Our inspection and survey customers fly several different sensors and want one small aircraft to carry them all.
We want to offer them a battery-powered quadcopter with a fixed camera in its nose and an exchangeable payload underneath.

1. We expect to build 200 a year. It sells as a mid-priced professional tool: cost matters, but after payload and flight time.
2. It carries 3.5 kg of payload. Take-off mass, payload included, is 8 kg at most.
3. It hovers for 40 minutes without payload and for 15 minutes with the full payload, and lands with some charge in reserve.
4. Full thrust is at least 1.75 times the full take-off weight, for work in gusts.
5. With propellers fitted it goes on a van shelf 1.05 m square with 180 mm of headroom.
6. Our payloads bolt up with four M4 screws on a 45 mm square under the centre of mass. They are up to 150 × 150 mm and 50 mm deep, and the aircraft stands on the ground with one fitted. They take 12 V, up to 10 W, and a data line through an XT30 (2+2) plug.
7. It works outdoors from -10 to 35 °C. A shower on the way home must not bring it down.
8. It holds position by satellite and compass. Control and video links hold whichever way it faces.
9. Fitting a battery must never start the propellers. Whoever makes it ready keeps a hand at least 100 mm outside their reach.
10. One person changes the battery in the field within two minutes, with one small hand tool at most.
11. A damaged arm can be changed with hand tools, without soldering.
12. We have milling, turning, sheet metal work, several kinds of 3D printing and an assembly room. Regular suppliers do castings, composites, plastics and rubber moulding, extrusions, circuit boards and finishing, and we buy standard motors, radios and fasteners.

The designer's answer:

## What 8 kg and 40 minutes ask for

The payload leaves 4.5 kg for the aircraft. Light hover takes 11.0 N a rotor, loaded hover 19.6 N, and the gust case 34.3 N. I size the structure for 39 N.

A 442 mm propeller sweeps 0.153 m². Its ideal power at 11.0 N is 11.0^1.5 / √(2 × 1.225 × 0.153) = 60 W. At an assumed 54% for propeller, motor and controller, four take about 440 W, or 460 W with the electronics. The same sum at 8 kg gives about 1,070 W, or 50 A at 21.6 V.

Eighteen 6 Ah cells hold 21.6 V × 18 Ah = 389 Wh. I plan to use four fifths, 311 Wh.

## Choices that fix the layout

| Choice | Taken | Alternative | Why it loses |
|---|---|---|---|
| Propeller | 442 mm (17.4 inch) | 381 mm | Hover rises to about 530 W: 35 minutes |
| | | 508 mm | At the 1.05 m limit its tips pass this hull by under 1 mm |
| Cells | 18 | 12 | About 31 minutes, even with the lower mass |
| | | 24 | 444 g more breaks the 4.5 kg |
| Pack's place | in the hull, over the centre | under the hull | The payload hangs there |
| | | on the roof | It hides the satellite antenna's sky |
| Arm | flat bar, 30 × 6 mm | tube, 20 × 1 mm | Five times as stiff, but each needs root clamps and a motor mount |
| Plates | 7075-T6, pocketed | carbon laminate | Lighter, but dearer stock; pocketed alloy should just meet the mass |
| Hull walls | nylon | folded aluminium | It screens the antennas inside |

The propellers turn level with the hull, so the nose corners set the arm length. At 360 mm from centre to motor the tips clear them by 11 mm; at 340 mm they would strike. Two propellers of each hand cancel the torques.

The pack's middle lies 17.5 mm aft of centre, against the electronics in the nose.

## Arms that bend, but not too far

Each arm is clamped between two centre plates by M4 bolts 20 and 54 mm out. If the arm alone carried the moment past the window between those bolts, it would see 39 × 306 × 26/34 / 96 mm³ = 95 MPa. That is far below the yield of 7075-T6, about 500 MPa. Fatigue at the holes and window corners must still be worked out.

Stiffness matters more. I allow 15 mm of rise at the motor. A solid bar gives 9.7 mm; with the pockets I estimate 11 mm, to be tested. With 0.29 kg at its end the arm then rings at about 18 Hz, and the flight control must be tuned round that.

A flat brace along each side ties front arm to rear arm and holds the X square.

## Rotors: need against supply

Each motor drives its propeller directly.

- **Torque:** full thrust needs 0.9 N m. At 420 rpm/V the motor gives 0.0227 N m/A, so its 40 A burst gives 0.91, barely enough before friction; the gust case needs 0.79. Loaded hover needs 0.9 × 19.6/39 = 0.45 N m, against 0.55 rated.
- **Speed:** 6,700 rpm takes 6,700/420 = 16.0 V of back-EMF.
- **Bearings:** two 686 bearings hold the shaft, and the lower one takes the thrust. Along the shaft it may carry about a quarter of its 440 N static rating, so 110 N, against 39 N.

## A hull for radio, air and a sliding pack

The floors and roof are metal and the walls nylon. One antenna of each link sits on a nose wall; a second hangs under the tail.

A 30 mm fan draws through louvres in the right wall. They rise 2.9 mm inward, as much as each slot is high, so drops meet a slat. Air leaves by the wire windows, the tail floor and the door. Plain slots in the door would let rain in, so it has eight louvres like the fan's, 25 mm wide.

The wire windows lie right above the front arms, where rain would run in. A hood printed on the shell covers each. It comes down to 0.6 mm above the arm and opens downward past the arm's edge, over about 270 mm² against the window's 170. A gap under its aft lip lets the rear motor's wires out. The two hoods weigh 2.7 g, and a window in the middle of the battery tray saves as much.

Nylon grows more than aluminium: over the shell's 274 mm and 30 K, by 0.7 mm. The roof is therefore bonded with a 0.8 mm elastic bead on a sunk ledge.

The compass would like a mast, away from the pack's current. More than 51 mm above the roof breaks the shelf height, so it sits under a low dome.

The flight controller and a brass weight, 48 g together, ride on four silicone mounts of 0.7 N/mm: √(2,800/0.048)/2π = 38 Hz upright. Light hover turns the rotors at 59 Hz, so upright isolation is slight there.

## Battery in, propellers still

The pack slides in from the tail onto two guide pins, then onto ten blades. A switch behind the blades is open whenever a pack goes in. A half-second press on a roof button closes it 10 s later, when the arm is out again; the next press opens it.

A hinged tail door presses the pack home through foam. A spring catch holds the door, and a cam under a captive roof screw locks it.

## Pieces, materials and processes

| Pieces | Material | Process | What it asks of the shape |
|---|---|---|---|
| 4 arms, 2 braces, 2 centre plates, 2 floors, roof | aluminium 7075-T6 | routed from plate | flat outlines; pockets from one face |
| Payload plate | aluminium 6061-T6 | routed | soft enough for clinch nuts |
| Shell, tail door, battery tray, lead duct, plinth, camera bezel | PA12 | powder printed | no draft; hinge bores drilled after |
| Dome | PC | thermoformed | 8° draft, round edges |
| 4 feet, 8 sleeves | TPU | injection moulded | side cores |
| Damper weight; door cam | brass C260; stainless steel 304 | laser cut, drilled; cam tapped | flat |
| Door pad | foam | laser cut | flat |
| Power board, flight controller | FR4 | etched and assembled, varnished | sockets masked |

At 200 aircraft, 800 feet and 1,600 sleeves a year can carry moulds. One shell with rails, lugs, louvres and hoods can't easily, so it is printed.

Motors, propellers, pack, speed controller, radios, camera, satellite receiver and fan are bought.

## Wires

Three 14 AWG wires a motor run from a keyed plug in the nose, aft beside the pack, out of a side window and under the arm. Two sleeves and the foot hold them there. The dome's leads run in a flat duct between roof and pack.

## Assembly and service

1. Fit motor, sleeves and foot to each arm.
2. Bolt the arms between the centre plates, then fit braces, floors, payload plate and battery tray.
3. Build the electronics stack in the nose and push in the motor plugs.
4. Build shell, roof, dome and door as one canopy; plug it in and fix it with four screws from below.
5. Fit the pack, and the propellers last.

To change an arm, any payload comes off, the pack comes out and the canopy off, the motor is unplugged, and two root bolts and a brace screw come out.

## Check against the brief

1. **Volume and cost:** processes suit 200 a year; not costed.
2. **Mass:** 4.5 + 3.5 = 8.0 kg. That is the limit itself, with nothing in hand, and the wiring is an estimate. To be weighed.
3. **Flight time:** 311/460 h = 40 minutes, and 17 loaded. To be tested; the first has almost no margin. At 35 °C thinner air takes 3% more power, and 39 minutes miss the 40: draw or mass must fall.
4. **Thrust:** 4 × 39 / 78.5 N = 1.99 at nominal voltage, to be tested. Missed on a nearly empty pack: at 18 V, less 3 V lost in the cells, only the 15 V of back-EMF that 34.3 N takes is left, with nothing for the windings. So with the full payload, the flight control lands the aircraft while the pack still gives 34.3 N a rotor. That voltage is to be tested, and may use up the 2 minutes in hand over the 15.
5. **Shelf:** 951 mm square of 1,050, and 156 mm high of 180. Met.
6. **Payload:** 57 mm under its plate for 50, and 172 mm between the feet for 150. Room and bolts met; the balance point is to be checked by weighing. An XT30 (2+2) socket under the nose brings data and 12 V. The 12 V line has a 1 A fuse, against 0.83 A; its type must be one that carries this steadily.
7. **Weather:** a loaded flight warms the cells by (50/3 A)² × 0.010 Ω × 1,044 s / 74 J/K = 39 K, to 74 °C on a 35 °C day, against their 80 °C. To be tested. At -10 °C they give less charge and sag more: flight time and thrust aren't shown there, and need a cold test. Rain is a weak spot: the hoods over the wire windows stay open toward the tail, where the rear motors' wires leave, so rain driven flat from behind can still get in. Hoods and door louvres are to be tested in spray and for airflow.
8. **Position and links:** to be tested. The compass board is 13.5 mm above the pack and must be calibrated against current.
9. **Arming:** the button is 130 mm outside the propeller discs, which meets the distance for the fingertip. Missed for the hand and forearm behind it, which reach in over the 67 mm gap between two discs. Missed too at the tail door, whose screw and catch lie 54 and 43 mm outside the discs. Both happen with the drives dead, since the switch closes only 10 s after the press. Whether that may replace the 100 mm is still to be asked of the buyer; if not, button and door must move. From the button to 100 mm beyond the discs is 0.59 m, or 2.4 s at a slow 0.25 m/s, which leaves over 7 s to stand clear. After landing, or to call off a start, the pilot cuts the drives by radio before anyone reaches in. The delay and the switching are to be tested. If the switch fails closed, only the flight control keeps a fresh pack from starting the propellers: that fault must be worked through, or a second switch added.
10. **Battery change:** one hex key; time to be tested.
11. **Arm change:** hex keys and wrenches, no soldering. Met.

Three tests hold up its release: of the landing voltage in point 4, of hoods and louvres in point 7, and of the delay and switching in point 9. A fault in any of them can bring the aircraft down or hurt a hand. The arm's fatigue, the hot and cold flights, the failed switch and the buyer's answer hold it up too.

design.py (build123d, millimetres) builds the pieces and their assembly, and ends with product, the parts list, where each made piece names the folder of its shop programs. Its other words: bodies: what moves as one, the first standing still; joins: how the copies of a body hold; joints: a tree, each at 0 in the pose drawn; after: joints that move first; holds_by: the pair that keeps a setting, or hand, or load; flexible: thin and springy; stops: copies that meet at the end of a range; cables: drawn only; order: each copy with the way it comes from, and how far; show: about six seconds of the product at work; comes_out: pulls right out; bends: pressed aside as the other moves; limbs: a latch, tab or flap that bends as part of its piece; carries: the load of its use; yearly: how many are made in a year; spec: the ratings, loads, sizes and flows of such a product; drives: what moves each axis; tools: tool points with their payload; balances: it walks, flies, swims or balances. Part 1 of 3:

FILE: design.py
"""X-layout quadcopter, 8 kg take-off mass. The nose points to -y, the aircraft's left side is +x."""
import math

from build123d import *


UP = (Align.CENTER, Align.CENTER, Align.MIN)
DOWN = (Align.CENTER, Align.CENTER, Align.MAX)
CUT = Mode.SUBTRACT


def four(x, y, middle=0):
    """Four places, mirrored about the centre line and about y = middle."""
    return [(sx * x, middle + sy * y) for sy in (-1, 1) for sx in (-1, 1)]


def both(x, *ys):
    """Places left and right of the centre line."""
    return [(sx * x, y) for y in ys for sx in (-1, 1)]


def polar(radius, angle):
    return radius * math.cos(math.radians(angle)), radius * math.sin(math.radians(angle))


# Fastener holes
M2_HOLE, M3_HOLE = 2.4, 3.4
M3_BOARD_HOLE, M4_CLINCH_HOLE = 3.2, 5.4
INSERT_D, INSERT_L, INSERT_HOLE_L = 4, 4, 5.5  # heat-set M3 insert
TAPPING_PILOT = 1.8  # for 2.2 mm thread-forming screws
CSK_D = 6.72  # head of ISO 10642 M3
ROUTER_R = 3.5  # inside corners of routed plates

# Arms
ARM_ANGLES = {"front left": -45, "rear left": 45, "rear right": 135, "front right": 225}
ARM_REACH = 360  # centre to motor axis
ARM_W, ARM_T, ARM_Z = 30, 6, 67
ARM_TOP = ARM_Z + ARM_T
ARM_ROOT_GAP, ARM_ROOT_R = 0.1, 2  # the four mitred roots butt together
ROOT_BOLTS_AT, ROOT_HOLE = (20, 54), 4.1
PAD_D, PAD_BLEND = 51, 6
PAD_HOLE = 10  # under the shaft's retainer
MOTOR_PCD = 25  # four M3, the standard base of this class of motor
LEAD_SLOT_AT, LEAD_SLOT_L, LEAD_SLOT_W, LEAD_SLOT_R = -21, 22, 9, 2.5  # from the motor axis; the motor's plug passes it
PAD_RECESS_D, PAD_FLOOR = 40, 2  # the pad is hollow from below
ARM_POCKET_FLOOR, ARM_HOLLOWS = 1.5, {196: (48, 16), 281: (82, 22)}  # so is the arm beyond the foot, where it bends least; place: size
ARM_POCKETS = [*[((at, 0), size, ROUTER_R, ARM_T - ARM_POCKET_FLOOR) for at, size in ARM_HOLLOWS.items()],
               ((ARM_REACH, 0), (PAD_RECESS_D, PAD_RECESS_D), PAD_RECESS_D / 2, ARM_T - PAD_FLOOR)]  # place, size, corner radius, depth
ROOT_WINDOW = (18, 14)  # between the root bolts, where the centre plates cover it

# Braces
BRACE_X, BRACE_W = 160, 30
SKIN_T = 1.5  # braces, and the rim of the floors
BRACE_AT = BRACE_X * math.sqrt(2)  # along the arm

# Centre plates and payload plate
PLATE_T = 3
DECK_TOP = ARM_TOP + PLATE_T
DECK_W, DECK_L, DECK_WAIST, DECK_R = 56, 184, 95, 5
DECK_WINDOW, DECK_WINDOW_Y = (32, 36), 68  # the floors close them from below
DECK_BAY_FROM, DECK_BAY_TO = 17, 42  # a three-cornered window between each two arms; a socket wrench reaches the payload plate's nuts through it
KEEL_T, KEEL_SIZE, KEEL_R = 2, 91, 7
KEEL_Z = ARM_Z - KEEL_T
PAYLOAD_GAP, PAYLOAD_SIZE, PAYLOAD_R = 5, 74, 8
PAYLOAD_WINDOW, PAYLOAD_WINDOW_R = 38, 5  # a socket wrench reaches the inner root nuts through it
PAYLOAD_Z = KEEL_Z - PAYLOAD_GAP - PLATE_T
ROOT_BOLTS = [polar(at, angle) for angle in ARM_ANGLES.values() for at in ROOT_BOLTS_AT]
PAYLOAD_BOLTS = [polar(31, angle) for angle in (0, 90, 180, 270)]
PAYLOAD_POINTS = four(22.5, 22.5)  # four M4 on a 45 mm square, for the payload
NOSE_BOLTS, TAIL_BOLTS = both(22, -62, -84), both(22, 62, 84)
FLOOR_POCKET = 2  # both floors are hollowed this deep from inside, between the seats of what stands on them
NOSE_POCKETS = [(at, size, ROUTER_R, FLOOR_POCKET) for size, places in {(30, 38): [(0, -72)], (21, 49): [(0, -128.5)], (24, 38): both(32.5, -123), (16, 19): both(37, -85)}.items()
                for at in places]
TAIL_POCKETS = [(at, size, ROUTER_R, FLOOR_POCKET) for size, places in {(30, 38): [(0, 72)], (16, 18): both(36.5, 84.5), (12, 16): both(39, 114)}.items() for at in places]

# Fuselage
HULL_W, NOSE_Y, TAIL_Y, HULL_R = 101, -158, 138, 20
HULL_Z, HULL_TOP = 70, 128.5
SIDE_X = HULL_W / 2
WALL, FIT = 2, 0.3  # printed walls, and the play round printed pieces
ROOF_T = 1
WALL_Z, ROOF_Z = HULL_Z + SKIN_T, HULL_TOP - ROOF_T
FLOOR_END = 48  # the floors stop this far from the centre
RIM_W, RIM_T = 6, 2  # bonding ledge under the roof
BOND_T = 0.8  # the roof lies on the wall, and the ledge this much lower, for a bead of elastic adhesive
RIM_Z = ROOF_Z - BOND_T
LUG_D, LUG_H = 8, 6.5
NOSE_LUGS, TAIL_LUGS = both(36, -149.5), both(44.5, 100)
RAIL_Y, RAIL_T, RAIL_H = -92, 2.5, 6.5  # two rails under the ledge guide the battery's upper corners
RAMP_ANGLE = 30  # of the rails and the tray, at the battery's way in
WINDOW_Y, WINDOW_L, WINDOW_TOP = -42.5, 15, 84.5  # the phase wires leave here
HOOD = [(45, -53), (60, -53), (69, -44), (69, -30), (45, -6)]  # over the left window, in plan; it reaches past the front arm's edge
HOOD_T, HOOD_LIP, HOOD_GAP_X = 1.2, 3, 60  # inside this x its aft wall is only a lip, over the rear motor's wires
VENT_W, VENT_L, VENT_PITCH, VENTS = 4, 18, 7, 5  # the cooling air leaves by the tail floor and the door
TAIL_VENT_Y, DOOR_VENT_X = 112, 14
DOOR_VENT_W, DOOR_VENTS = 25, 8  # louvres like the fan's

# Fan, 30 x 30 x 10 with holes on a 24 mm square; it draws through louvres in the right wall and a water-repellent filter
FAN_SIZE, FAN_T, FAN_PITCH, FAN_HOLE, FAN_R = 30, 10, 24, 3.2, 2.5
FAN_BORE, FAN_HUB, FAN_BLADES, FAN_STRUT_T = 27.6, 16, 7, 1.8
LOUVRE_T, LOUVRE_ANGLE, LOUVRE_SLOT, LOUVRE_PITCH, LOUVRES = 3.5, 40, 2.9, 4.4, 6  # they fall outward and overlap: drops meet a slat and run back out
GRILLE_D, FILTER_T, MESH_T = 26, 1.5, 0.3
MESH_PITCH, MESH_OPENING = 3, 2.5
FAN_AT = (LOUVRE_T + FILTER_T + FAN_T - SIDE_X, -127.5, 99.5)  # the middle of its outlet
FAN_HOLES, FAN_SCREW_HOLE = four(FAN_PITCH / 2, FAN_PITCH / 2), 3.9
FAN_SCREW_D, FAN_SCREW_L, FAN_SCREW_HEAD, FAN_SCREW_SINK = 3.5, 13, 6.4, 0.5  # countersunk in the wall
FAN_SCREW_AT = FAN_T + FILTER_T + LOUVRE_T - FAN_SCREW_SINK

# Battery and its tray. The pack is 6S3P: 18 cells 21700 of 6 Ah (21.7 x 70.8 and 74 g at most) lie across it in two staggered layers of nine,
# in holders at a pitch of 22.2, and fill 70.8 x 40.9 x 210.4. The hard case has walls of 1.5. That leaves 7 at each side for holders, links and the
# protection board, and 16.6 at the front for the contacts and their bars. Neighbouring groups of cells carry the current in opposite directions.
TRAY_W, TRAY_T, TRAY_RAIL_H, TRAY_LIP = 79, 3, 2.5, 1
TRAY_TOP = DECK_TOP + TRAY_T
TRAY_WINDOWS = {(32, 48): [(0, -65), (0, 62)], (24, 30): [(0, 106)], (11, 56): both(26, 0), (15, 62): [(0, 0)]}  # size: places
TRAY_SCREWS, TRAY_HOLE_L = four(18, 96.5), 5
TRAY_FOOT_L, ROOT_BOLT_ROOM, FLOOR_BOLT_ROOM = 8, 9, 7
CLIP, CLIP_BORE, CLIP_MOUTH, CLIPS_Y = (3, 4, 3.2), 1.4, 0.9, (-80, -20, 20, 60)  # on the tray's edges, for the leads of the tail antennas
CLIP_X, CLIP_Z = (TRAY_W + CLIP[0]) / 2, TRAY_TOP + 0.3
BATTERY_W, BATTERY_H, BATTERY_L, BATTERY_R = 88, 45, 230, 11
BATTERY_Y, BATTERY_Z = -97.5, TRAY_TOP
BATTERY_MID, BATTERY_TOP, BATTERY_END = BATTERY_Z + BATTERY_H / 2, BATTERY_Z + BATTERY_H, BATTERY_Y + BATTERY_L
BATTERY_NOSE_CHAMFER, BATTERY_TAIL_CHAMFER = 3, 4
LOOP_L, LOOP_W, LOOP_T, LOOP_X = 36, 15, 0.45, 20  # the pull loop, folded flat on the pack's end
GUIDE_X, GUIDE_D, GUIDE_TIP_D, GUIDE_L, GUIDE_TAPER_L, GUIDE_PLAY = 31, 8, 5, 11, 4, 0.2  # two pins carry the pack's nose before the blades enter
BULKHEAD_T, BULKHEAD_BOSS_D, BULKHEAD_BOSS_L, BULKHEAD_HOLE_L = 3.5, 8, 2, 4.5
BULKHEAD_H = ROOF_Z - 2 * FIT - ARM_TOP  # up to the roof, so that the leads' slack stays in the nose
BULKHEAD_STOP_X, BULKHEAD_STOP_L, BULKHEAD_STOP_H, BULKHEAD_STOP_LEAD_IN = 31, 8, 2.5, 0.8  # two stops on the shell hold its top as the pack is pushed in
PLUG_W, PLUG_H, PLUG_L = 47, 12, BULKHEAD_T + BULKHEAD_BOSS_L
PLUG_PLAY, PLUG_LEAD_IN = 0.2, 0.6  # the bulkhead's window centres the plug between the guide pins
BLADE_PITCH, POLE_PITCH, BLADE_T, BLADE_H, BLADE_L = 4, 5.5, 1, 8, 6  # within a pole, and from one pole to the next
BLADE_TIP_T, BLADE_TAPER_L = 0.4, 1.5  # a tapered tip opens each fork
PLUS_BLADES, MINUS_BLADES = 4, 2
MINUS_X = (PLUS_BLADES + MINUS_BLADES - 2) * BLADE_PITCH / 2 + POLE_PITCH
THERMISTOR_X = MINUS_X + (MINUS_BLADES - 1) * BLADE_PITCH / 2 + POLE_PITCH
PLUG_POLES = [(-THERMISTOR_X, 1), (-MINUS_X, MINUS_BLADES), (0, PLUS_BLADES), (MINUS_X, MINUS_BLADES), (THERMISTOR_X, 1)]  # middle, blades: the same either way up
BLADES_X = [x + (k - (blades - 1) / 2) * BLADE_PITCH for x, blades in PLUG_POLES for k in range(blades)]
BLADE_FLOAT, BLADE_SLOT_L, SLOT_RIB = 0.6, 14, 0.9
# A fork grips each blade from both sides with 3.9 N; what one leaf loses when the pack stands off centre, the other gains.
# A leaf's strain is 0.22%, and 0.41% with the pack 0.4 off centre, where the bronze springs back from 0.5%
CONTACT_T, CONTACT_AT, CONTACT_BEND, CONTACT_PRESS = 0.4, 2.5, 0.45, 0.04
FORK_ROOT, FORK_MOUTH, FORK_MOUTH_AT = 2.6, 1.6, 1.3  # clear widths between its leaves

# Tail door
HINGE = (50.8, 116)
KNUCKLE_D, KNUCKLE_FROM, KNUCKLE_TO, KNUCKLE_PLAY = 4.6, 88, 110.5, 0.2
HINGE_PIN_D, HINGE_PIN_L, HINGE_BORE = 2, 55, 2.05  # drilled to size; the pin is bonded at its lower end
DOOR_GAP, DOOR_CHAMFER = 0.6, 0.6  # over the floor and under the roof
DOOR_TOP = ROOF_Z - DOOR_GAP
DOOR_BACK_T = 4  # the wall behind the battery
DOOR_BOLT, DOOR_BOLT_HOLE = (-24, 105), 4.2  # the screw stays in the roof, and turns a cam under it
BOLT_SLEEVE_D, BOLT_SPRING_D, BOLT_SPRING_H = 4, 8, 0.5
CAM_W, CAM_R, CAM_T, CAM_ANGLE, CAM_TURN = 9, 10, 2, 225, 135  # its end is round about the screw, so no load turns it
CAM_Z = ROOF_Z - BOLT_SPRING_H - CAM_T
TONGUE_W, TONGUE_AHEAD, TONGUE_R = 32, 13, 3  # it hooks round the cam
LATCH_Z, LATCH_H, LATCH_T, LATCH_ROOT_L = 100, 20, 2, 6  # a spring catch on the right wall, which holds the door with the cam open too
BARB_Y, BARB_L, BARB_H, BARB_DEPTH = 92, 5, 14, 1.5
LATCH_TIP_L, LATCH_TIP_OUT, LATCH_BEND = 8, 4, 5  # a finger lifts the tip; degrees
STOP_W, STOP_H, STOP_GAP = 31, 25, 0.5  # a frame on the door stops the battery this far off its seat
DOOR_PAD, DOOR_PAD_R, DOOR_PAD_T, DOOR_PAD_SQUEEZE = (26, 20), 3, 8, 1.5  # within that frame, it presses the battery home
DOOR_PAD_X = -16
DOOR_SWING = 140  # until it rests against the rear left foot

# Boards
BOARD_T = 1.6
POWER_W, POWER_H, POWER_R = 76, 48, 2
POWER_Y, POWER_Z = BATTERY_Y - PLUG_L, 99.5
POWER_HOLES, POWER_PIN_HOLE = four(33.5, 19.5), 2.4  # board coordinates, as all sockets below; each is a JST GH, 7.3 high with its plug
POWER_SOCKETS = {"controller": (-5, 20), "button": (15, 20), "fan": (-33.5, 11), "radio": (-33.5, 3.5), "payload": (-32, -11.5)}
STACK_Y, STACK_PITCH = -129, 30.5  # four M3 on a 30.5 mm square, the standard of flight electronics
STACK_HOLES = four(STACK_PITCH / 2, STACK_PITCH / 2)
STACK_BOLTS = four(STACK_PITCH / 2, STACK_PITCH / 2, STACK_Y)
STACK_FOOT_L, STACK_SPACER_L, STANDOFF_AF, STANDOFF_STUD = 10, 12, 5.5, 6
ESC_W, ESC_L, ESC_Z = 46, 42, ARM_TOP + STACK_FOOT_L
ESC_SINK, ESC_SINK_T, ESC_FINS, ESC_FIN_H = (34, 20), 2.5, 7, 8.5
ESC_SOCKET_Y, ESC_NOTCH = -7.5, (23.4, 10.5)  # the terminals stand free in the notch
TERMINAL, TERMINAL_X, TERMINAL_Y = (9, 11, 7), 6, -111.5  # two blocks side by side give out the power board's current
TERMINAL_PINS, TERMINAL_PIN_HOLE = [(x, y) for x in (-3.2, 0, 3.2) for y in (-1.8, 1.8)], 2
TERMINALS = both(TERMINAL_X, ESC_Z - TERMINAL[2] / 2 - POWER_Z)
# A looped link of eight copper foils joins each terminal to the speed controller, and takes up the step between the two boards
LINK_W, LINK_T, LINK_HOLE, LINK_PAD_L = 9, 0.8, 5, 7
LINK_LOOP_AT, LINK_LOOP_W, LINK_DROP, LINK_R, LINK_LOOP_R = 5.3, 5.2, 7, 1, 2.5  # the loop begins this far ahead of the screw
SPRING_WASHER_D, SPRING_WASHER_T = 9, 1  # DIN 6796 M4, drawn flat
PHASE_SOCKET, PHASE_SOCKET_X, PHASE_SOCKET_Y = (10, 17, 7.5), 29, 9  # keyed, three poles at 5 mm; its mouth's place
PHASE_MID_Y = STACK_Y + 1.5  # between the two sockets of a side
PHASE_MOUTH, PHASE_KEY, PHASE_DEPTH, PHASE_GRIP_L, PHASE_POLE_PITCH = (14.6, 5.2), 1.5, 7, 7, 5
PHASE_Z, PHASE_PRESS = ESC_Z - PHASE_SOCKET[2] / 2, 0.04  # the plug's nose is this much thicker than the mouth
RADIO_SIZE, RADIO_Z = 37, ESC_Z + BOARD_T + STACK_SPACER_L
RADIO_FINS, RADIO_RELIEF_D = (26, 22, 9), 15  # its fins are cut back round the screws
DAMPER_D, DAMPER_NECK_D, DAMPER_WALL, DAMPER_BALL_H = 11, 8, 0.6, 5
DAMPER_BASE_H, DAMPER_PLATE_T, DAMPER_CAP_T, DAMPER_CUP_D, DAMPER_THREAD_L = 4.5, 0.8, 1.5, 4.4, 4
DAMPER_Z, DAMPER_H = RADIO_Z + BOARD_T, DAMPER_BASE_H + DAMPER_BALL_H + DAMPER_CAP_T
WEIGHT_SIZE, WEIGHT_T, WEIGHT_R, WEIGHT_Z = 38.5, 2.5, 4, DAMPER_Z + DAMPER_H
WASHER_D, WASHER_T = 7, 0.5  # ISO 7089 M3; four keep the board off the brass
FC_W, FC_L, FC_R, FC_Z = 60, 39, 2, WEIGHT_Z + WEIGHT_T + WASHER_T
FC_SOCKETS = {"power": (-26, 9.5), "service": (-26, -3), "receiver": (-26, -13), "navigation": (26, 12.4), "radio": (26, 1.6), "esc": (26, -10.6)}
RECEIVER, RECEIVER_AT = (11, 18, 3), (-24.5, NOSE_Y + WALL, 115)
ANTENNA, ANTENNA_AT = (30, 14, 1), (SIDE_X - WALL, -121, 114)
STUB_D, STUB_NECK_D, STUB_HOLE, STUB_NUT_T, STUB_LEAD_Z = 8, 6, 6.5, 1.6, 75.3  # a second antenna of each link hangs under the tail
CONTROL_STUB_L, VIDEO_STUB_L, STUBS = 30, 20, both(26, 112)
SOCKET, SOCKET_MOUTH, SOCKET_KEY = (18, 20, 8), (14.6, 5.4), 1.5  # XT30 (2+2) for the payload; it opens aft
SOCKET_AT, SOCKET_HOLE, SOCKET_ASIDE = (-32, -109), 6, (-3, 5)  # its neck, and the housing's middle from there

# Arming button: on the centre line behind the dome, 130 mm outside the propeller discs and 26 mm above them
BUTTON_AT = (0, 13, 141)
BUTTON_BARREL, BUTTON_HOLE, BUTTON_HEAD, BUTTON_HEAD_H, BUTTON_CAP = 12, 12.5, 14, 1.5, 9
BUTTON_THREAD_L, BUTTON_DEPTH, BUTTON_TAB_L, BUTTON_TAB_X, BUTTON_TRAVEL = 6.5, 8, 2.5, 2.2, 1
POD_D, POD_BORE, POD_EDGE_R, POD_TUNNEL = 23, 20, 2, (8, 4.5)  # it stands in a pod on the plinth

# Camera
CAMERA_Z = 99.5
CAMERA_SIZE, CAMERA_L = 19, 11  # the 19 mm micro camera standard, M2 side screws
CAMERA_SCREW_AT = 4  # ahead of its back
LENS_D, LENS_OUT = 14, 12
BEZEL_SIZE, BEZEL_R, BEZEL_LIP, BEZEL_NOSE_D, BEZEL_OUT = 34.5, 5, 1, 17.5, 11
BEZEL_PLUG, BEZEL_PLUG_L, BEZEL_SCREW_AT = 31.5, 4, 12.7
CHEEK_T, CHEEK_H = 2, 10
CAMERA_BACK, CAMERA_SCREW_ROOM = 8, 5  # its back lies this far behind the nose's face
CAMERA_WINDOW = (27.6, 19.6)

# Navigation dome
DOME_Y = -41.5
PLINTH_W, PLINTH_L, PLINTH_T, PLINTH_R, PLINTH_EDGE = 100, 88, 4, 3, 0.6
PLINTH_SCREWS = four(44, 38.5)
COLLAR_D, COLLAR_H, COLLAR_BLEND = 83.5, 14, 3.5
SPIGOT_H, COLLAR_BORE = 2.5, 76
DOME_H, DOME_EDGE_R, DOME_CROWN, DOME_DRAFT = 13, 10, 3, 8
DOME_WALL, DOME_GLUE = 1.2, 0.1
DOME_R, DOME_Z = COLLAR_D / 2 - 0.2, HULL_TOP + COLLAR_H + DOME_GLUE
LAMP_AT, LAMP_D, LAMP_TOP = 32.5, 3, 154.6
GNSS_D, GNSS_Z, GNSS_POST_D = 72, HULL_TOP + 9, 6
GNSS_SCREWS = four(20, 20)
GNSS_RIB_W = 4
GROMMET_Y, GROMMET_BORE, GROMMET_HOLE, GROMMET_D, GROMMET_LIP = DOME_Y - 22, 10, 13, 17, 1.5  # flush under the roof; the lead's plug passes its bore

# Duct under the roof: it takes the dome's leads from the grommet over the battery and through the bulkhead
DUCT_W, DUCT_H, DUCT_WALL, DUCT_FLOOR = 15, 2.9, 1.5, 1
DUCT_FRONT, DUCT_END, DUCT_RAMP_L = POWER_Y - 2, GROMMET_Y + 12, 4
DUCT_NIP, DUCT_NIP_L = 1.1, 3  # a rib at its mouth nips the leads against the roof
DUCT_SCREWS, DUCT_EAR_D = both(14, DOME_Y - 36.6), 7  # through the roof into the plinth
DUCT_BOSS_D, DUCT_BOSS_H, DUCT_HOLE_L = 5, 7, 5.5

# Feet and sleeves
FOOT_AT, FOOT_L, FOOT_W, FOOT_H = 155.5, 28, 39, 77.3
FOOT_TOE_R, FOOT_KNEE_Z = 8, 54
FOOT_HOOK, FOOT_HOOK_R, FOOT_GRIP = 1.8, 3, 0.5  # each jaw is spread by the grip
FOOT_DRAFT = 0.5  # degrees
FOOT_WALL, FOOT_CORE_W, FOOT_CORE_R, FOOT_SOLE_W = 2.2, 26, 1, 11  # it is cored out from under the arm and from the sole
FOOT_HOLE_D, FOOT_HOLE_Z = 13, 27
FOOT_SLIT_W, FOOT_SLIT_Z = 1, 42
CHANNEL_W, CHANNEL_DEPTH = 9, 7.5
SLEEVES_AT, SLEEVE_L = (104, 301), 22
SLEEVE_WALL, SLEEVE_RIBS, SLEEVE_RIB_H = 0.9, 6, 0.6
SLEEVE_GRIP, SLEEVE_BELLY_W, SLEEVE_BELLY = 0.2, 22, 2.5

# Motor 4215; heights from its mounting face
BELL_D, MOTOR_H = 49.4, 35
BASE_D, BASE_H, BASE_RIM_D, BASE_WAIST_H = 44, 5, 47, 3.3
END_RING_Z, FLUX_RING_Z, CAP_Z = 5.4, 8.3, 27.3
CAP_RIM_H, CAP_SHOULDER_Z, SEAT_D, SPOKES, SPOKE_ANGLE = 0.6, 31, 28, 6, 25
SPOKE_TURN = 15  # from the blade line
PILOT_D, PILOT_L = 4, 7
FLUX_RING_T, MAGNET_T, POLES, MAGNET_W = 1.4, 2, 24, 4.5
STATOR_D, STATOR_L, STATOR_Z, SLOTS = 42, 15, 10, 18
TUBE_D, TUBE_H, YOKE_D, TOOTH_W, SHOE_T, COIL_OUT = 16, 27, 22, 2.2, 1.2, 3
SHAFT_D, BEARING_D, BEARING_W = 6, 13, 5  # 686 bearings
BEARINGS_Z = (0.5, TUBE_H - BEARING_W)
MOTOR_THREAD_L, PROP_THREAD_L = 5, 5.5

# Propeller 17.4 x 6 inch
HUB_T, HUB_W, HUB_NECK_W, HUB_L, HUB_PCD = 4, 27, 22.6, 26, 19.5
HUB_SINK_D, HUB_SINK = 4, 2
PROP_Z = ARM_TOP + MOTOR_H
# Blade sections: radius, leading edge (ahead, up), trailing edge (behind, up), thickness, camber; heights from the hub's top
BLADE = [
    (12, 11.0, -2.0, 9.5, -2.0, 3.6, 0),
    (22, 11.0, -1.0, 11.5, -4.2, 3.6, 0.2),
    (32, 11.3, 0.8, 15.7, -8.0, 3.4, 0.6),
    (42, 11.7, 2.1, 19.4, -10.7, 3.1, 0.9),
    (52, 12.0, 2.5, 21.2, -11.2, 2.9, 1.0),
    (66, 12.1, 2.2, 21.0, -9.7, 2.7, 1.0),
    (90, 12.0, 1.3, 19.3, -6.8, 2.4, 0.9),
    (130, 11.2, 0.4, 16.0, -4.6, 2.0, 0.7),
    (170, 9.7, -0.3, 12.7, -3.4, 1.6, 0.5),
    (198, 8.5, -0.8, 10.5, -2.8, 1.3, 0.4),
    (209, 7.7, -0.8, 9.4, -2.3, 1.2, 0.3),
    (216, 5.4, 0.3, 8.4, -0.3, 1.1, 0.1),
    (221, 0.5, 2.8, 7.2, 3.0, 1.0, 0),
]
BLADE_EDGE, BLADE_STATIONS = 0.5, 30
BLADE_KNOTS = [0, 2, 4.2, 6.4, 8.4, 9.5, 10.2, 10.9, 12, 14, 16.2, 18.4, 20.4]  # the same round every section, so that the skin is fair
CLOCKWISE = ("front left", "rear right")  # the other diagonal is left-handed, so that the torques cancel


# ---------------------------------------------------------------- routed plates

def hull_outline(inset=0):
    with BuildSketch() as outline:
        with Locations((0, (NOSE_Y + TAIL_Y) / 2)):
            RectangleRounded(HULL_W - 2 * inset, TAIL_Y - NOSE_Y - 2 * inset, HULL_R - inset)
    return outline.sketch


def pockets(places, top):
    """What is milled out of a plate's top face; places: (place, size, corner radius, depth)."""
    with BuildPart() as room:
        for at, size, radius, depth in places:
            with BuildSketch(Plane.XY.offset(top)), Locations(at):
                if 2 * radius == size[0]:
                    Circle(radius)
                else:
                    RectangleRounded(*size, radius)
            extrude(amount=-depth)
    return room.part


def make_arm():
    """It lies with its underside up."""
    tip, half = ARM_ROOT_GAP, ARM_W / 2
    with BuildPart() as arm:
        with BuildSketch() as plan:
            Polygon((tip, 0), (tip + half, -half), (ARM_REACH, -half), (ARM_REACH, half), (tip + half, half), align=None)
            with Locations((ARM_REACH, 0)):
                Circle(PAD_D / 2)
            fillet(plan.vertices().filter_by_position(Axis.X, ARM_REACH - PAD_D / 2, ARM_REACH - 1), PAD_BLEND)
            fillet(plan.vertices().sort_by(Axis.X)[0], ARM_ROOT_R)
            with Locations((ARM_REACH + LEAD_SLOT_AT, 0)):
                RectangleRounded(LEAD_SLOT_L, LEAD_SLOT_W, LEAD_SLOT_R, mode=CUT)
            with Locations((sum(ROOT_BOLTS_AT) / 2, 0)):
                RectangleRounded(*ROOT_WINDOW, ROUTER_R, mode=CUT)
        extrude(amount=ARM_T)
        add(pockets(ARM_POCKETS, ARM_T), mode=CUT)
        with Locations(*[(at, 0) for at in ROOT_BOLTS_AT]):
            Hole(ROOT_HOLE / 2)
        with Locations((BRACE_AT, 0)):
            Hole(M3_HOLE / 2)
        with Locations((ARM_REACH, 0)):
            Hole(PAD_HOLE / 2)
            with PolarLocations(MOTOR_PCD / 2, 4, 45):
                Hole(M3_HOLE / 2)
    return arm.part


def make_brace():
    half, end = BRACE_W / 2, BRACE_X + ARM_W / math.sqrt(2)
    with BuildPart() as brace:
        with BuildSketch() as plan:  # its ends follow the outer edges of the two arms
            Polygon((-half, half - end), (half, -half - end), (half, half + end), (-half, end - half), align=None)
            fillet(plan.vertices(), 0.8)
        extrude(amount=SKIN_T)
        with Locations((0, -BRACE_X), (0, BRACE_X)):
            Hole(M3_HOLE / 2)
    return brace.part


def make_upper_plate():
    half = DECK_BAY_TO - DECK_BAY_FROM
    with BuildSketch() as bay:
        Polygon((DECK_BAY_FROM, 0), (DECK_BAY_TO, -half), (DECK_BAY_TO, half), align=None)
        fillet(bay.vertices(), ROUTER_R)
    with BuildPart() as plate:
        with BuildSketch() as plan:
            Rectangle(DECK_W, DECK_L)
            Rectangle(DECK_WAIST, DECK_WAIST)
            fillet(plan.vertices(), ROUTER_R)
            with Locations((0, -DECK_WINDOW_Y), (0, DECK_WINDOW_Y)):
                RectangleRounded(*DECK_WINDOW, DECK_R, mode=CUT)
            with PolarLocations(0, 4):
                add(bay.sketch, mode=CUT)
        extrude(amount=PLATE_T)
        with Locations(*ROOT_BOLTS):
            Hole(ROOT_HOLE / 2)
        with Locations(*NOSE_BOLTS, *TAIL_BOLTS):
            Hole(M3_HOLE / 2)
    return plate.part


def make_lower_plate():
    with BuildPart() as plate:
        with BuildSketch():
            RectangleRounded(KEEL_SIZE, KEEL_SIZE, KEEL_R)
        extrude(amount=KEEL_T)
        with Locations(*ROOT_BOLTS):
            Hole(ROOT_HOLE / 2)
        with Locations(*PAYLOAD_BOLTS):
            Hole(M3_HOLE / 2)
    return plate.part


def make_payload_plate():
    """Its top is the face that the payload bears on; the screws lie flush in it."""
    with BuildPart() as plate:
        with BuildSketch():
            RectangleRounded(PAYLOAD_SIZE, PAYLOAD_SIZE, PAYLOAD_R)
            RectangleRounded(PAYLOAD_WINDOW, PAYLOAD_WINDOW, PAYLOAD_WINDOW_R, mode=CUT)
        extrude(amount=PLATE_T)
        with Locations(*[(x, y, PLATE_T) for x, y in PAYLOAD_BOLTS]):
            CounterSinkHole(M3_HOLE / 2, CSK_D / 2, PLATE_T, 90)
        with Locations(*PAYLOAD_POINTS):
            Hole(M4_CLINCH_HOLE / 2)
    return plate.part


def floor_outline(way, inset=0):
    """What lies between two arms, toward the nose (way -1) or the tail (way 1)."""
    apex, far = (ARM_W / 2 + FIT) * math.sqrt(2), 200
    corners = [(FLOOR_END - apex, FLOOR_END), (far - apex, far), (apex - far, far), (apex - FLOOR_END, FLOOR_END)]
    with BuildSketch() as outline:
        add(hull_outline(inset))
        Polygon(*[(way * x, way * y) for x, y in corners], align=None, mode=Mode.INTERSECT)
    return outline.sketch


def make_nose_floor():
    with BuildPart() as floor:
        extrude(floor_outline(-1), amount=SKIN_T)
        extrude(floor_outline(-1, WALL + FIT), amount=PLATE_T)  # the step locates the shell
        add(pockets(NOSE_POCKETS, PLATE_T), mode=CUT)
        with Locations(*NOSE_BOLTS, *NOSE_LUGS, *STACK_BOLTS, *TRAY_SCREWS[:2]):
            Hole(M3_HOLE / 2)
        with Locations(SOCKET_AT):
            Hole(SOCKET_HOLE / 2)
    return floor.part


def make_tail_floor():
    with BuildPart() as floor:
        extrude(floor_outline(1), amount=SKIN_T)
        extrude(floor_outline(1, WALL + 3 * FIT), amount=PLATE_T)  # the door swings round this step
        add(pockets(TAIL_POCKETS, PLATE_T), mode=CUT)
        with BuildSketch():  # the cooling air leaves here
            with Locations((0, TAIL_VENT_Y)), GridLocations(VENT_PITCH, 0, VENTS, 1):
                SlotOverall(VENT_L, VENT_W, rotation=90)
        extrude(amount=PLATE_T, mode=CUT)
        with Locations(*TAIL_BOLTS, *TAIL_LUGS, *TRAY_SCREWS[2:]):
            Hole(M3_HOLE / 2)
        with Locations(*STUBS):
            Hole(STUB_HOLE / 2)
    return floor.part


def make_roof():
    with BuildPart() as roof:
        extrude(hull_outline(), amount=ROOF_T)
        with Locations((0, GROMMET_Y)):
            Hole(GROMMET_HOLE / 2)  # for the navigation lead
        with Locations(*DUCT_SCREWS):
            Hole(M2_HOLE / 2)
        with Locations((0, DOME_Y)), Locations(*PLINTH_SCREWS):
            Hole(M3_HOLE / 2)
        with Locations(DOOR_BOLT):
            Hole(DOOR_BOLT_HOLE / 2)
    return roof.part


def make_door_cam():
    with BuildPart() as cam:
        with BuildSketch() as plan:
            Circle(CAM_W / 2)
            Rectangle(CAM_R + 1, CAM_W, align=(Align.MIN, Align.CENTER))
            Circle(CAM_R, mode=Mode.INTERSECT)
            fillet(plan.vertices().filter_by_position(Axis.X, CAM_W / 2, CAM_R - 0.5), 1)
        extrude(amount=CAM_T)
        Hole(3 / 2)  # M3
    return cam.part


def make_damper_weight():
    with BuildPart() as weight:
        with BuildSketch():
            RectangleRounded(WEIGHT_SIZE, WEIGHT_SIZE, WEIGHT_R)
        extrude(amount=WEIGHT_T)
        with Locations(*STACK_HOLES):
            Hole(M3_BOARD_HOLE / 2)
    return weight.part


# ---------------------------------------------------------------- printed, formed and moulded pieces

def wall_ring(width, y_from, y_to):
    """The fuselage wall in plan, between two stations."""
    with BuildSketch() as ring:
        add(hull_outline())
        add(hull_outline(width), mode=CUT)
        with Locations((0, (y_from + y_to) / 2)):
            Rectangle(2 * HULL_W, y_to - y_from, mode=Mode.INTERSECT)
    return ring.sketch


def battery_section(play=0):
    with BuildSketch(Plane.XZ) as section:
        with Locations((0, BATTERY_MID)):
            RectangleRounded(BATTERY_W + 2 * play, BATTERY_H + 2 * play, BATTERY_R + play)
    return section.sketch


def to_wall(x, y):
    """The direction in which the nearest wall lies."""
    return math.degrees(math.atan2(min(y - NOSE_Y - HULL_R, 0), x - math.copysign(SIDE_X - HULL_R, x)))


def louvres():
    """The slots of the fan's intake, through the right wall."""
    fall = LOUVRE_T * math.tan(math.radians(LOUVRE_ANGLE))
    with BuildPart() as slots:
        with BuildSketch(Plane.XZ.offset(-FAN_AT[1])):
            with Locations((-SIDE_X, FAN_AT[2] - (LOUVRE_SLOT + fall) / 2)), GridLocations(0, LOUVRE_PITCH, 1, LOUVRES):
                Polygon((0, 0), (LOUVRE_T, fall), (LOUVRE_T, fall + LOUVRE_SLOT), (0, LOUVRE_SLOT), align=None)
        extrude(amount=GRILLE_D, both=True)
        with BuildSketch(Plane.YZ.offset(-SIDE_X)), Locations(FAN_AT[1:]):
            Circle(GRILLE_D / 2)
        extrude(amount=LOUVRE_T, mode=Mode.INTERSECT)
    return slots.part


def wire_hoods():
    """They keep rain out of the wire windows: closed down to the arm, and open below past its edge."""
    low = ARM_TOP + 2 * FIT
    with BuildSketch() as inside:
        Polygon(*HOOD, align=None)
        offset(amount=-HOOD_T)
    with BuildPart() as hoods:
        with BuildSketch(Plane.XY.offset(low)):
            Polygon(*HOOD, align=None)
        extrude(amount=WINDOW_TOP + HOOD_T - low)
        extrude(inside.sketch, amount=WINDOW_TOP, both=True, mode=CUT)
        with Locations((HOOD_GAP_X, WINDOW_Y, WINDOW_TOP - HOOD_LIP)):  # way out for the rear motor's wires
            Box(HULL_W, HULL_W, HULL_W, align=(Align.MAX, Align.MIN, Align.MAX), mode=CUT)
        with Locations((SIDE_X - WALL / 2, WINDOW_Y, 0)):  # it ends within the shell's wall
            Box(HULL_W, HULL_W, 2 * HULL_TOP, align=(Align.MAX, Align.CENTER, Align.CENTER), mode=CUT)
        mirror(about=Plane.YZ)
    return hoods.part


def make_shell():
    nose = Plane(origin=(0, NOSE_Y, CAMERA_Z), x_dir=(1, 0, 0), z_dir=(0, 1, 0))
    between_arms = 2 * (SIDE_X - ARM_W / math.sqrt(2))
    mouth = HINGE[1] - KNUCKLE_D
    with BuildPart() as shell:
        # Lugs for the floor screws and bosses for the plinth screws
        lugs = ((NOSE_LUGS + TAIL_LUGS, ARM_TOP, 1), ([(x, y + DOME_Y) for x, y in PLINTH_SCREWS], ROOF_Z, -1))
        for places, z, way in lugs:
            with BuildSketch(Plane.XY.offset(z)):
                with Locations(*[Location(at, to_wall(*at)) for at in places]):
                    Circle(LUG_D / 2)
                    Rectangle(LUG_D, LUG_D, align=(Align.MIN, Align.CENTER))
                add(hull_outline(WALL / 2), mode=Mode.INTERSECT)
            extrude(amount=way * LUG_H)
        extrude(battery_section(2 * FIT).moved(Pos(0, BATTERY_Y, 0)), amount=BATTERY_L, dir=(0, 1, 0), mode=CUT)
        # Wall, and the ledge under the roof
        extrude(wall_ring(WALL, NOSE_Y, HINGE[1]).moved(Pos(0, 0, WALL_Z)), amount=ROOF_Z - WALL_Z)
        extrude(wall_ring(WALL, -between_arms / 2, between_arms / 2).moved(Pos(0, 0, HULL_Z)), amount=SKIN_T)
        extrude(wall_ring(RIM_W, NOSE_Y, mouth).moved(Pos(0, 0, RIM_Z)), amount=-RIM_T)
        # Two stops ahead of the bulkhead's top, each with a lead-in below
        for side in (-1, 1):
            with BuildSketch(Plane.YZ.offset(side * BULKHEAD_STOP_X)) as stop:
                with Locations((BATTERY_Y - BULKHEAD_T - FIT, RIM_Z)):
                    Rectangle(BULKHEAD_STOP_L, BULKHEAD_STOP_H, align=(Align.MAX, Align.MAX))
                chamfer(stop.vertices().group_by(Axis.Y)[0].sort_by(Axis.X)[-1], BULKHEAD_STOP_LEAD_IN)
            extrude(amount=side * (SIDE_X - WALL / 2 - BULKHEAD_STOP_X))
        # Rails that guide the battery, each with a ramp at the mouth
        face, back = BATTERY_R + FIT, BATTERY_R + FIT + RAIL_H
        for side in (-1, 1):
            with BuildSketch(Plane(origin=(side * (BATTERY_W / 2 - BATTERY_R), 0, BATTERY_TOP - BATTERY_R), x_dir=(side, 0, 1), z_dir=(-1, 0, side))):
                Polygon((face, RAIL_Y), (back, RAIL_Y), (back, mouth), (face, mouth - RAIL_H / math.tan(math.radians(RAMP_ANGLE))), align=None)
            extrude(amount=RAIL_T / 2, both=True)
        for places, z, way in lugs:
            with BuildSketch(Plane.XY.offset(z)), Locations(*places):
                Circle(INSERT_D / 2)
            extrude(amount=way * INSERT_HOLE_L, mode=CUT)
        # Notches for the arms, and the two wire windows
        with Locations((0, 0, ARM_TOP + FIT / 2)), PolarLocations(ROOT_BOLTS_AT[1], 4, 45):
            Box(2 * ROOT_BOLTS_AT[1], ARM_W + 2 * FIT, ARM_T, align=DOWN, mode=CUT)
        with Locations((0, WINDOW_Y, WINDOW_TOP)):
            Box(2 * HULL_W, WINDOW_L, WINDOW_TOP - HULL_Z, align=DOWN, mode=CUT)
        add(wire_hoods())
        # Socket for the camera bezel
        with BuildSketch(nose):
            RectangleRounded(BEZEL_PLUG + 2 * WALL, BEZEL_PLUG + 2 * WALL, BEZEL_R)
        extrude(amount=BEZEL_PLUG_L + WALL)
        with BuildSketch(nose):
            RectangleRounded(BEZEL_PLUG + 2 * FIT, BEZEL_PLUG + 2 * FIT, BEZEL_R - 1.5)
        extrude(amount=BEZEL_PLUG_L, mode=CUT)
        with BuildSketch(nose):
            Rectangle(*CAMERA_WINDOW)
            with Locations((0, -BEZEL_SCREW_AT), (0, BEZEL_SCREW_AT)):
                Circle(M2_HOLE / 2)
        extrude(amount=BEZEL_PLUG_L + WALL, mode=CUT)
        # Seat for filter and fan, with the louvres and the screw holes
        with BuildSketch(Plane.XY.offset(FAN_AT[2])):
            add(hull_outline(WALL / 2))
            with Locations((-SIDE_X, FAN_AT[1])):
                Rectangle(2 * LOUVRE_T, FAN_SIZE + WALL, mode=Mode.INTERSECT)
        extrude(amount=(FAN_SIZE + WALL) / 2, both=True)
        add(louvres(), mode=CUT)
        with Locations(*[FAN * Pos(*at, FAN_SCREW_AT) for at in FAN_HOLES]):
            CounterSinkHole(FAN_SCREW_HOLE / 2, FAN_SCREW_HEAD / 2, LOUVRE_T, 90)
        # Window for the barb of the door's latch
        with Locations((-SIDE_X, BARB_Y + FIT, LATCH_Z)):
            Box(WALL, BARB_L + 1 + FIT, BARB_H + 2, align=(Align.MIN, Align.MAX, Align.CENTER), mode=CUT)
        # Outer knuckles of the door hinge
        with Locations((*HINGE, WALL_Z)):
            Cylinder(KNUCKLE_D / 2, ROOF_Z - WALL_Z, align=UP)
        with Locations((*HINGE, KNUCKLE_FROM)):
            Cylinder(KNUCKLE_D / 2 + FIT, KNUCKLE_TO - KNUCKLE_FROM, align=UP, mode=CUT)
        with Locations(HINGE):
            Hole(HINGE_BORE / 2)
    return shell.part


def cam_sweep():
    """The room that the cam's lobe takes as it leaves its locked place."""
    with BuildSketch() as room:
        with Locations((0, -CAM_W / 2)):
            Rectangle(2 * CAM_R, 2 * CAM_R, align=(Align.MIN, Align.MIN))
        Circle(CAM_R + FIT, mode=Mode.INTERSECT)
    return room.sketch


def make_door():
    edge = HINGE[1] + FIT
    with BuildPart() as door:
        extrude(wall_ring(WALL, edge, TAIL_Y).moved(Pos(0, 0, WALL_Z + DOOR_GAP)), amount=DOOR_TOP - WALL_Z - DOOR_GAP)
        chamfer(door.edges().group_by(Axis.Z)[0], DOOR_CHAMFER)  # it rides up onto the floor
        # Room for the shell's two knuckles, and the middle knuckle between them
        for low, high in ((WALL_Z, KNUCKLE_FROM + KNUCKLE_PLAY), (KNUCKLE_TO - KNUCKLE_PLAY, ROOF_Z)):
            with Locations((*HINGE, low)):
                Cylinder(KNUCKLE_D / 2 + FIT, high - low, align=UP, mode=CUT)
        with Locations((*HINGE, KNUCKLE_FROM + KNUCKLE_PLAY)):
            Cylinder(KNUCKLE_D / 2, KNUCKLE_TO - KNUCKLE_FROM - 2 * KNUCKLE_PLAY, align=UP)
        with Locations(HINGE):
            Hole(HINGE_BORE / 2)
        # Thicker back, against knocks
        with BuildSketch(Plane.XY.offset(DECK_TOP)):
            add(hull_outline(WALL / 2))
            with Locations((0, TAIL_Y)):
                Rectangle(HULL_W, 2 * DOOR_BACK_T, mode=Mode.INTERSECT)
        extrude(amount=DOOR_TOP - DECK_TOP)
        # Tongue: its hook lies ahead of the cam, and its two straight edges stop the cam's turn
        with BuildSketch(Plane.XY.offset(CAM_Z)) as plan:
            with Locations((DOOR_BOLT[0], DOOR_BOLT[1] - TONGUE_AHEAD)):
                Rectangle(TONGUE_W, TAIL_Y, align=(Align.CENTER, Align.MIN))
            fillet(plan.vertices().group_by(Axis.Y)[0], TONGUE_R)
            add(hull_outline(WALL / 2), mode=Mode.INTERSECT)
            with Locations(DOOR_BOLT):
                Circle(CAM_W / 2 + STOP_GAP, mode=CUT)
                with Locations((-CAM_W / 2 - FIT, CAM_W / 2)):
                    Rectangle(TONGUE_W, TONGUE_W, align=(Align.MIN, Align.MAX), mode=CUT)
            with Locations(Location(DOOR_BOLT, CAM_ANGLE)):
                add(cam_sweep(), mode=CUT)
        extrude(amount=DOOR_TOP - CAM_Z)
        # The battery's stop, with a seat for the pad; a hand shuts the door by its back. The vents lie beside it
        with BuildSketch(Plane.XZ.offset(-BATTERY_END - STOP_GAP)), Locations((DOOR_PAD_X, BATTERY_MID)):
            RectangleRounded(STOP_W, STOP_H, DOOR_PAD_R + WALL)
        extrude(amount=STOP_GAP + DOOR_PAD_SQUEEZE - DOOR_PAD_T - WALL)
        with BuildSketch(Plane.XZ.offset(-BATTERY_END - DOOR_PAD_T + DOOR_PAD_SQUEEZE)), Locations((DOOR_PAD_X, BATTERY_MID)):
            RectangleRounded(DOOR_PAD[0] + 2 * FIT, DOOR_PAD[1] + 2 * FIT, DOOR_PAD_R + FIT)
        extrude(amount=DOOR_PAD_T, mode=CUT)
        fall = DOOR_BACK_T * math.tan(math.radians(LOUVRE_ANGLE))
        with BuildSketch(Plane.YZ.offset(DOOR_VENT_X)):
            with Locations((TAIL_Y, BATTERY_MID - (LOUVRE_SLOT + fall) / 2)), GridLocations(0, LOUVRE_PITCH, 1, DOOR_VENTS):
                Polygon((0, 0), (0, LOUVRE_SLOT), (-DOOR_BACK_T, fall + LOUVRE_SLOT), (-DOOR_BACK_T, fall), align=None)
        extrude(amount=DOOR_VENT_W / 2, both=True, mode=CUT)
        # Latch, with its tip bent out for a finger, and its barb
        inner, outer, tip = -SIDE_X - FIT, -SIDE_X - FIT - LATCH_T, BARB_Y - BARB_L
        with BuildSketch(Plane.XY.offset(LATCH_Z)):
            Polygon((WALL / 2 - SIDE_X, edge), (WALL / 2 - SIDE_X, edge + LATCH_ROOT_L), (outer, edge + LATCH_ROOT_L - LATCH_T), (outer, tip),
                    (outer - LATCH_TIP_OUT, tip - LATCH_TIP_L), (inner - LATCH_TIP_OUT, tip - LATCH_TIP_L), (inner, tip), (inner, edge), align=None)
        extrude(amount=LATCH_H / 2, both=True)
        with BuildSketch(Plane.XY.offset(LATCH_Z)):
            Polygon((inner, tip), (BARB_DEPTH - SIDE_X, BARB_Y - 0.8), (BARB_DEPTH - SIDE_X, BARB_Y), (inner, BARB_Y), align=None)
        extrude(amount=BARB_H / 2, both=True)
    return door.part


def make_door_pad():
    with BuildPart() as pad:
        with BuildSketch():
            RectangleRounded(*DOOR_PAD, DOOR_PAD_R)
        extrude(amount=DOOR_PAD_T)
    return pad.part


def make_duct():
    """It lies open side up under the roof, which closes it."""
    low, inner = ROOF_Z - DUCT_H, DUCT_W - 2 * DUCT_WALL
    floor = low + DUCT_FLOOR
    with BuildPart() as duct:
        with BuildSketch(Plane.XY.offset(ROOF_Z)), Locations((0, DUCT_SCREWS[0][1])):
            SlotCenterToCenter(2 * DUCT_SCREWS[1][0], DUCT_EAR_D)
        extrude(amount=-DUCT_FLOOR)
        with BuildSketch(Plane.YZ):  # its aft end is a ramp
            Polygon((DUCT_FRONT, low), (DUCT_END - DUCT_RAMP_L, low), (DUCT_END, ROOF_Z - DUCT_FLOOR), (DUCT_END, ROOF_Z), (DUCT_FRONT, ROOF_Z), align=None)
        extrude(amount=DUCT_W / 2, both=True)
        with BuildSketch(Plane.YZ):  # the channel, and the rib at its mouth
            end, nip = DUCT_END - DUCT_RAMP_L - DUCT_WALL, DUCT_FRONT + DUCT_NIP_L
            Polygon((DUCT_FRONT, floor), (DUCT_FRONT + 1, ROOF_Z - DUCT_NIP), (nip - 1, ROOF_Z - DUCT_NIP), (nip, floor), (end, floor), (end, ROOF_Z), (DUCT_FRONT, ROOF_Z), align=None)
        extrude(amount=inner / 2, both=True, mode=CUT)
        with Locations(*DUCT_SCREWS):
            Hole(M2_HOLE / 2)
    return duct.part

def make_tray():
    front = BATTERY_Y - BULKHEAD_T
    board = Plane(origin=(0, POWER_Y, POWER_Z), x_dir=(1, 0, 0), z_dir=(0, -1, 0))
    with BuildPart() as tray:
        with Locations((0, (front + BATTERY_END) / 2, DECK_TOP)):
            Box(TRAY_W, BATTERY_END - front, TRAY_T + TRAY_RAIL_H, align=UP)
        with Locations((0, BATTERY_Y, TRAY_TOP)):
            Box(BATTERY_W - 2 * BATTERY_R, BATTERY_L, TRAY_RAIL_H, align=(Align.CENTER, Align.MIN, Align.MIN), mode=CUT)
        extrude(battery_section(FIT).moved(Pos(0, BATTERY_Y, FIT)), amount=BATTERY_L, dir=(0, 1, 0), mode=CUT)
        # Foot and ramp at the mouth
        with Locations((0, BATTERY_END - TRAY_FOOT_L / 2, ARM_TOP)):
            Box(TRAY_W, TRAY_FOOT_L, PLATE_T, align=UP)
        with Locations(Location((0, BATTERY_END, ARM_TOP + TRAY_LIP), (-RAMP_ANGLE, 0, 0))):
            Box(TRAY_W, BATTERY_H, BATTERY_H, align=UP, mode=CUT)
        # Windows, and room for the heads of the frame's bolts, which clamp no nylon and are reached with the tray in place
        with BuildSketch(Plane.XY.offset(DECK_TOP)):
            for size, places in TRAY_WINDOWS.items():
                with Locations(*places):
                    RectangleRounded(*size, DECK_R)
            with Locations(*ROOT_BOLTS):
                Circle(ROOT_BOLT_ROOM / 2)
            with Locations(*NOSE_BOLTS, *TAIL_BOLTS):
                Circle(FLOOR_BOLT_ROOM / 2)
        extrude(amount=TRAY_T + TRAY_RAIL_H, mode=CUT)
        # Bulkhead, which stops the battery and carries the power board
        with BuildSketch(Plane.XZ.offset(-BATTERY_Y)) as wall:
            with Locations((0, ARM_TOP)):
                Rectangle(TRAY_W, BULKHEAD_H, align=(Align.CENTER, Align.MIN))
            fillet(wall.vertices().group_by(Axis.Y)[-1], DECK_R)
            with Locations((0, BATTERY_MID)):
                Rectangle(PLUG_W + 2 * PLUG_PLAY, PLUG_H + 2 * PLUG_PLAY, mode=CUT)
            with Locations((0, ROOF_Z)):
                Rectangle(DUCT_W + 4 * FIT, 2 * DUCT_H + 4 * FIT, mode=CUT)
        extrude(amount=BULKHEAD_T)
        chamfer(tray.faces().filter_by(Axis.Y).sort_by(Axis.Y)[0].inner_wires().edges(), PLUG_LEAD_IN)
        with BuildSketch(board), Locations(*POWER_HOLES):
            Circle(BULKHEAD_BOSS_D / 2)
        extrude(amount=-PLUG_L)
        with BuildSketch(board), Locations(*POWER_HOLES):
            Circle(INSERT_D / 2)
        extrude(amount=-BULKHEAD_HOLE_L, mode=CUT)
        # Clips for the antennas' leads
        with BuildSketch(Plane.XZ):
            Rectangle(CLIP[0], CLIP[2])
            Circle(CLIP_BORE / 2, mode=CUT)
            Rectangle(CLIP_MOUTH, CLIP[2], align=(Align.CENTER, Align.MIN), mode=CUT)
        one = extrude(amount=CLIP[1] / 2, both=True, mode=Mode.PRIVATE)
        with Locations(*[(x, y, CLIP_Z) for x, y in both(CLIP_X, *CLIPS_Y)]):
            add(one)
        # Guide pins
        with Locations(*[Location((x, y, BATTERY_MID), (-90, 0, 0)) for x, y in both(GUIDE_X, BATTERY_Y)]):
            Cylinder(GUIDE_D / 2, GUIDE_L - GUIDE_TAPER_L, align=UP)
            with Locations((0, 0, GUIDE_L)):
                Cone(GUIDE_D / 2, GUIDE_TIP_D / 2, GUIDE_TAPER_L, align=DOWN)
        # Bosses that stand on the floors, one pair at each end of the upper plate
        with Locations(*[(x, y, ARM_TOP) for x, y in TRAY_SCREWS]):
            Cylinder(LUG_D / 2, PLATE_T, align=UP)
            Cylinder(INSERT_D / 2, TRAY_HOLE_L, align=UP, mode=CUT)
    return tray.part


def make_bezel():
    """Its back lies on z = 0, the lens looks along +z."""
    with BuildPart() as bezel:
        with BuildSketch():
            RectangleRounded(BEZEL_SIZE, BEZEL_SIZE, BEZEL_R)
        extrude(amount=BEZEL_LIP)
        with BuildSketch(Plane.XY.offset(BEZEL_LIP)):
            RectangleRounded(BEZEL_SIZE - 1, BEZEL_SIZE - 1, BEZEL_R - 0.5)
        with BuildSketch(Plane.XY.offset(BEZEL_OUT)):
            RectangleRounded(BEZEL_NOSE_D, BEZEL_NOSE_D, BEZEL_NOSE_D / 2 - 0.5)
        loft()
        # Plug and the two cheeks that hold the camera
        with BuildSketch():
            RectangleRounded(BEZEL_PLUG, BEZEL_PLUG, BEZEL_R - 1.5)
        extrude(amount=-BEZEL_PLUG_L)
        Box(CAMERA_SIZE + 2 * CHEEK_T, CHEEK_H, CAMERA_BACK - 0.5, align=DOWN)
        with Locations((0, 0, -CAMERA_BACK)):
            Box(CAMERA_SIZE + 0.1, CAMERA_SIZE + 2 * FIT, CAMERA_L, align=UP, mode=CUT)
        Hole(LENS_D / 2 + FIT)
        for way in (-1, 1):
            with Locations(Location((way * (CAMERA_SIZE / 2 + CHEEK_T), 0, CAMERA_SCREW_AT - CAMERA_BACK), (0, way * 90, 0))):
                Cylinder(M2_HOLE / 2, CAMERA_SIZE / 2, align=DOWN, mode=CUT)
                Cylinder(CAMERA_SCREW_ROOM / 2, CAMERA_SIZE / 2, align=UP, mode=CUT)
        with Locations(*[(0, way * BEZEL_SCREW_AT, -BEZEL_PLUG_L) for way in (-1, 1)]):
            Cylinder(TAPPING_PILOT / 2, 7, align=UP, mode=CUT)
    return bezel.part


def make_plinth():
    spigot = DOME_R - DOME_WALL - FIT
    spigot_top = spigot - SPIGOT_H * math.tan(math.radians(DOME_DRAFT))
    seat = GNSS_Z + BOARD_T - HULL_TOP
    pod_y, pod_h = BUTTON_AT[1] - DOME_Y, BUTTON_AT[2] - HULL_TOP
    with BuildPart() as flange:
        with BuildSketch():
            RectangleRounded(PLINTH_W, PLINTH_L, PLINTH_R)
        extrude(amount=PLINTH_T)
        chamfer(flange.edges().group_by(Axis.Z)[-1], PLINTH_EDGE)
    with BuildPart() as pod:  # for the arming button
        with BuildSketch():
            SlotCenterPoint((0, pod_y / 2), (0, pod_y), POD_D)
        extrude(amount=pod_h)
        fillet(pod.edges().group_by(Axis.Z)[-1], POD_EDGE_R)
    with BuildPart() as plinth:
        with BuildSketch(Plane.XZ) as turned:
            Polygon((COLLAR_BORE / 2, 0), (PLINTH_W, 0), (PLINTH_W, PLINTH_T), (COLLAR_D / 2, PLINTH_T), (COLLAR_D / 2, COLLAR_H), (spigot, COLLAR_H),
                    (spigot_top, COLLAR_H + SPIGOT_H), (COLLAR_BORE / 2, COLLAR_H + SPIGOT_H), align=None)
            fillet(turned.vertices().sort_by_distance((COLLAR_D / 2, PLINTH_T, 0))[0], COLLAR_BLEND)
        revolve(axis=Axis.Z)
        with BuildSketch():
            RectangleRounded(PLINTH_W - 2 * PLINTH_EDGE, PLINTH_L - 2 * PLINTH_EDGE, PLINTH_R - PLINTH_EDGE)
        extrude(amount=2 * COLLAR_H, mode=Mode.INTERSECT)
        add([flange.part, pod.part])
        Cylinder(COLLAR_BORE / 2, COLLAR_H, align=UP, mode=CUT)
        with Locations((0, pod_y)):
            Cylinder(POD_BORE / 2, pod_h - WALL, align=UP, mode=CUT)
            Cylinder(BUTTON_HOLE / 2, pod_h, align=UP, mode=CUT)
            Box(POD_TUNNEL[0], pod_y, POD_TUNNEL[1], align=(Align.CENTER, Align.MAX, Align.MIN), mode=CUT)  # for the button's lead
        with Locations(*PLINTH_SCREWS):
            Hole(M3_HOLE / 2)
        with Locations(*[(x, y - DOME_Y) for x, y in DUCT_SCREWS]):  # bosses for the duct's screws
            Cylinder(DUCT_BOSS_D / 2, DUCT_BOSS_H, align=UP)
            Cylinder(TAPPING_PILOT / 2, DUCT_HOLE_L, align=UP, mode=CUT)
        # Lugs; the satellite receiver is screwed to them from below, so that it comes out with the dome left on
        with BuildSketch(Plane.XY.offset(seat)):
            with Locations(*GNSS_SCREWS):
                Circle(GNSS_POST_D / 2)
            with PolarLocations(math.hypot(*GNSS_SCREWS[0]), 4, 45):
                Rectangle(COLLAR_BORE, GNSS_RIB_W, align=(Align.MIN, Align.CENTER))
            Circle(COLLAR_BORE / 2 + 0.5, mode=Mode.INTERSECT)
        extrude(amount=COLLAR_H + SPIGOT_H - seat)
        with Locations(*GNSS_SCREWS):
            Hole(TAPPING_PILOT / 2)
    return plinth.part


def dome_body(inset=0):
    """The dome as a full solid, smaller all round by inset."""
    rim = DOME_R - inset
    shoulder = DOME_H - DOME_CROWN - inset
    edge = (rim - shoulder * math.tan(math.radians(DOME_DRAFT)), shoulder)
    with BuildPart() as body:
        with BuildSketch(Plane.XZ) as half:
            with BuildLine():
                Polyline((0, DOME_H - inset), (0, 0), (rim, 0), edge)
                TangentArc((0, DOME_H - inset), edge, tangent=(1, 0))
            make_face()
            fillet(half.vertices().sort_by_distance((*edge, 0))[0], DOME_EDGE_R - inset)
        revolve(axis=Axis.Z)
    return body.part


def make_dome():
    with BuildPart() as dome:
        add(dome_body())
        add(dome_body(DOME_WALL), mode=CUT)
        with Locations((0, -LAMP_AT)):
            Hole(LAMP_D / 2 + 0.05)
    return dome.part


def foot_flank(inset=0):
    """Across the arm: the foot's tapering outline, with its top left closed."""
    side, radius = FOOT_W / 2, FOOT_TOE_R
    lean = math.atan2(side - radius, FOOT_KNEE_Z - radius)
    toe = (radius * math.cos(lean), radius * (1 - math.sin(lean)))
    with BuildSketch() as outline:
        with BuildLine():
            RadiusArc((0, 0), toe, -radius)
            Polyline(toe, (side, FOOT_KNEE_Z), (side, FOOT_H), (0, FOOT_H), (0, 0))
        make_face()
        fillet(outline.vertices().sort_by_distance((side, FOOT_H, 0))[0], FOOT_HOOK_R)
        fillet(outline.vertices().sort_by_distance((side, FOOT_KNEE_Z, 0))[0], 20)
        mirror(about=Plane.YZ)
        if inset:
            offset(amount=-inset)
    return outline.sketch
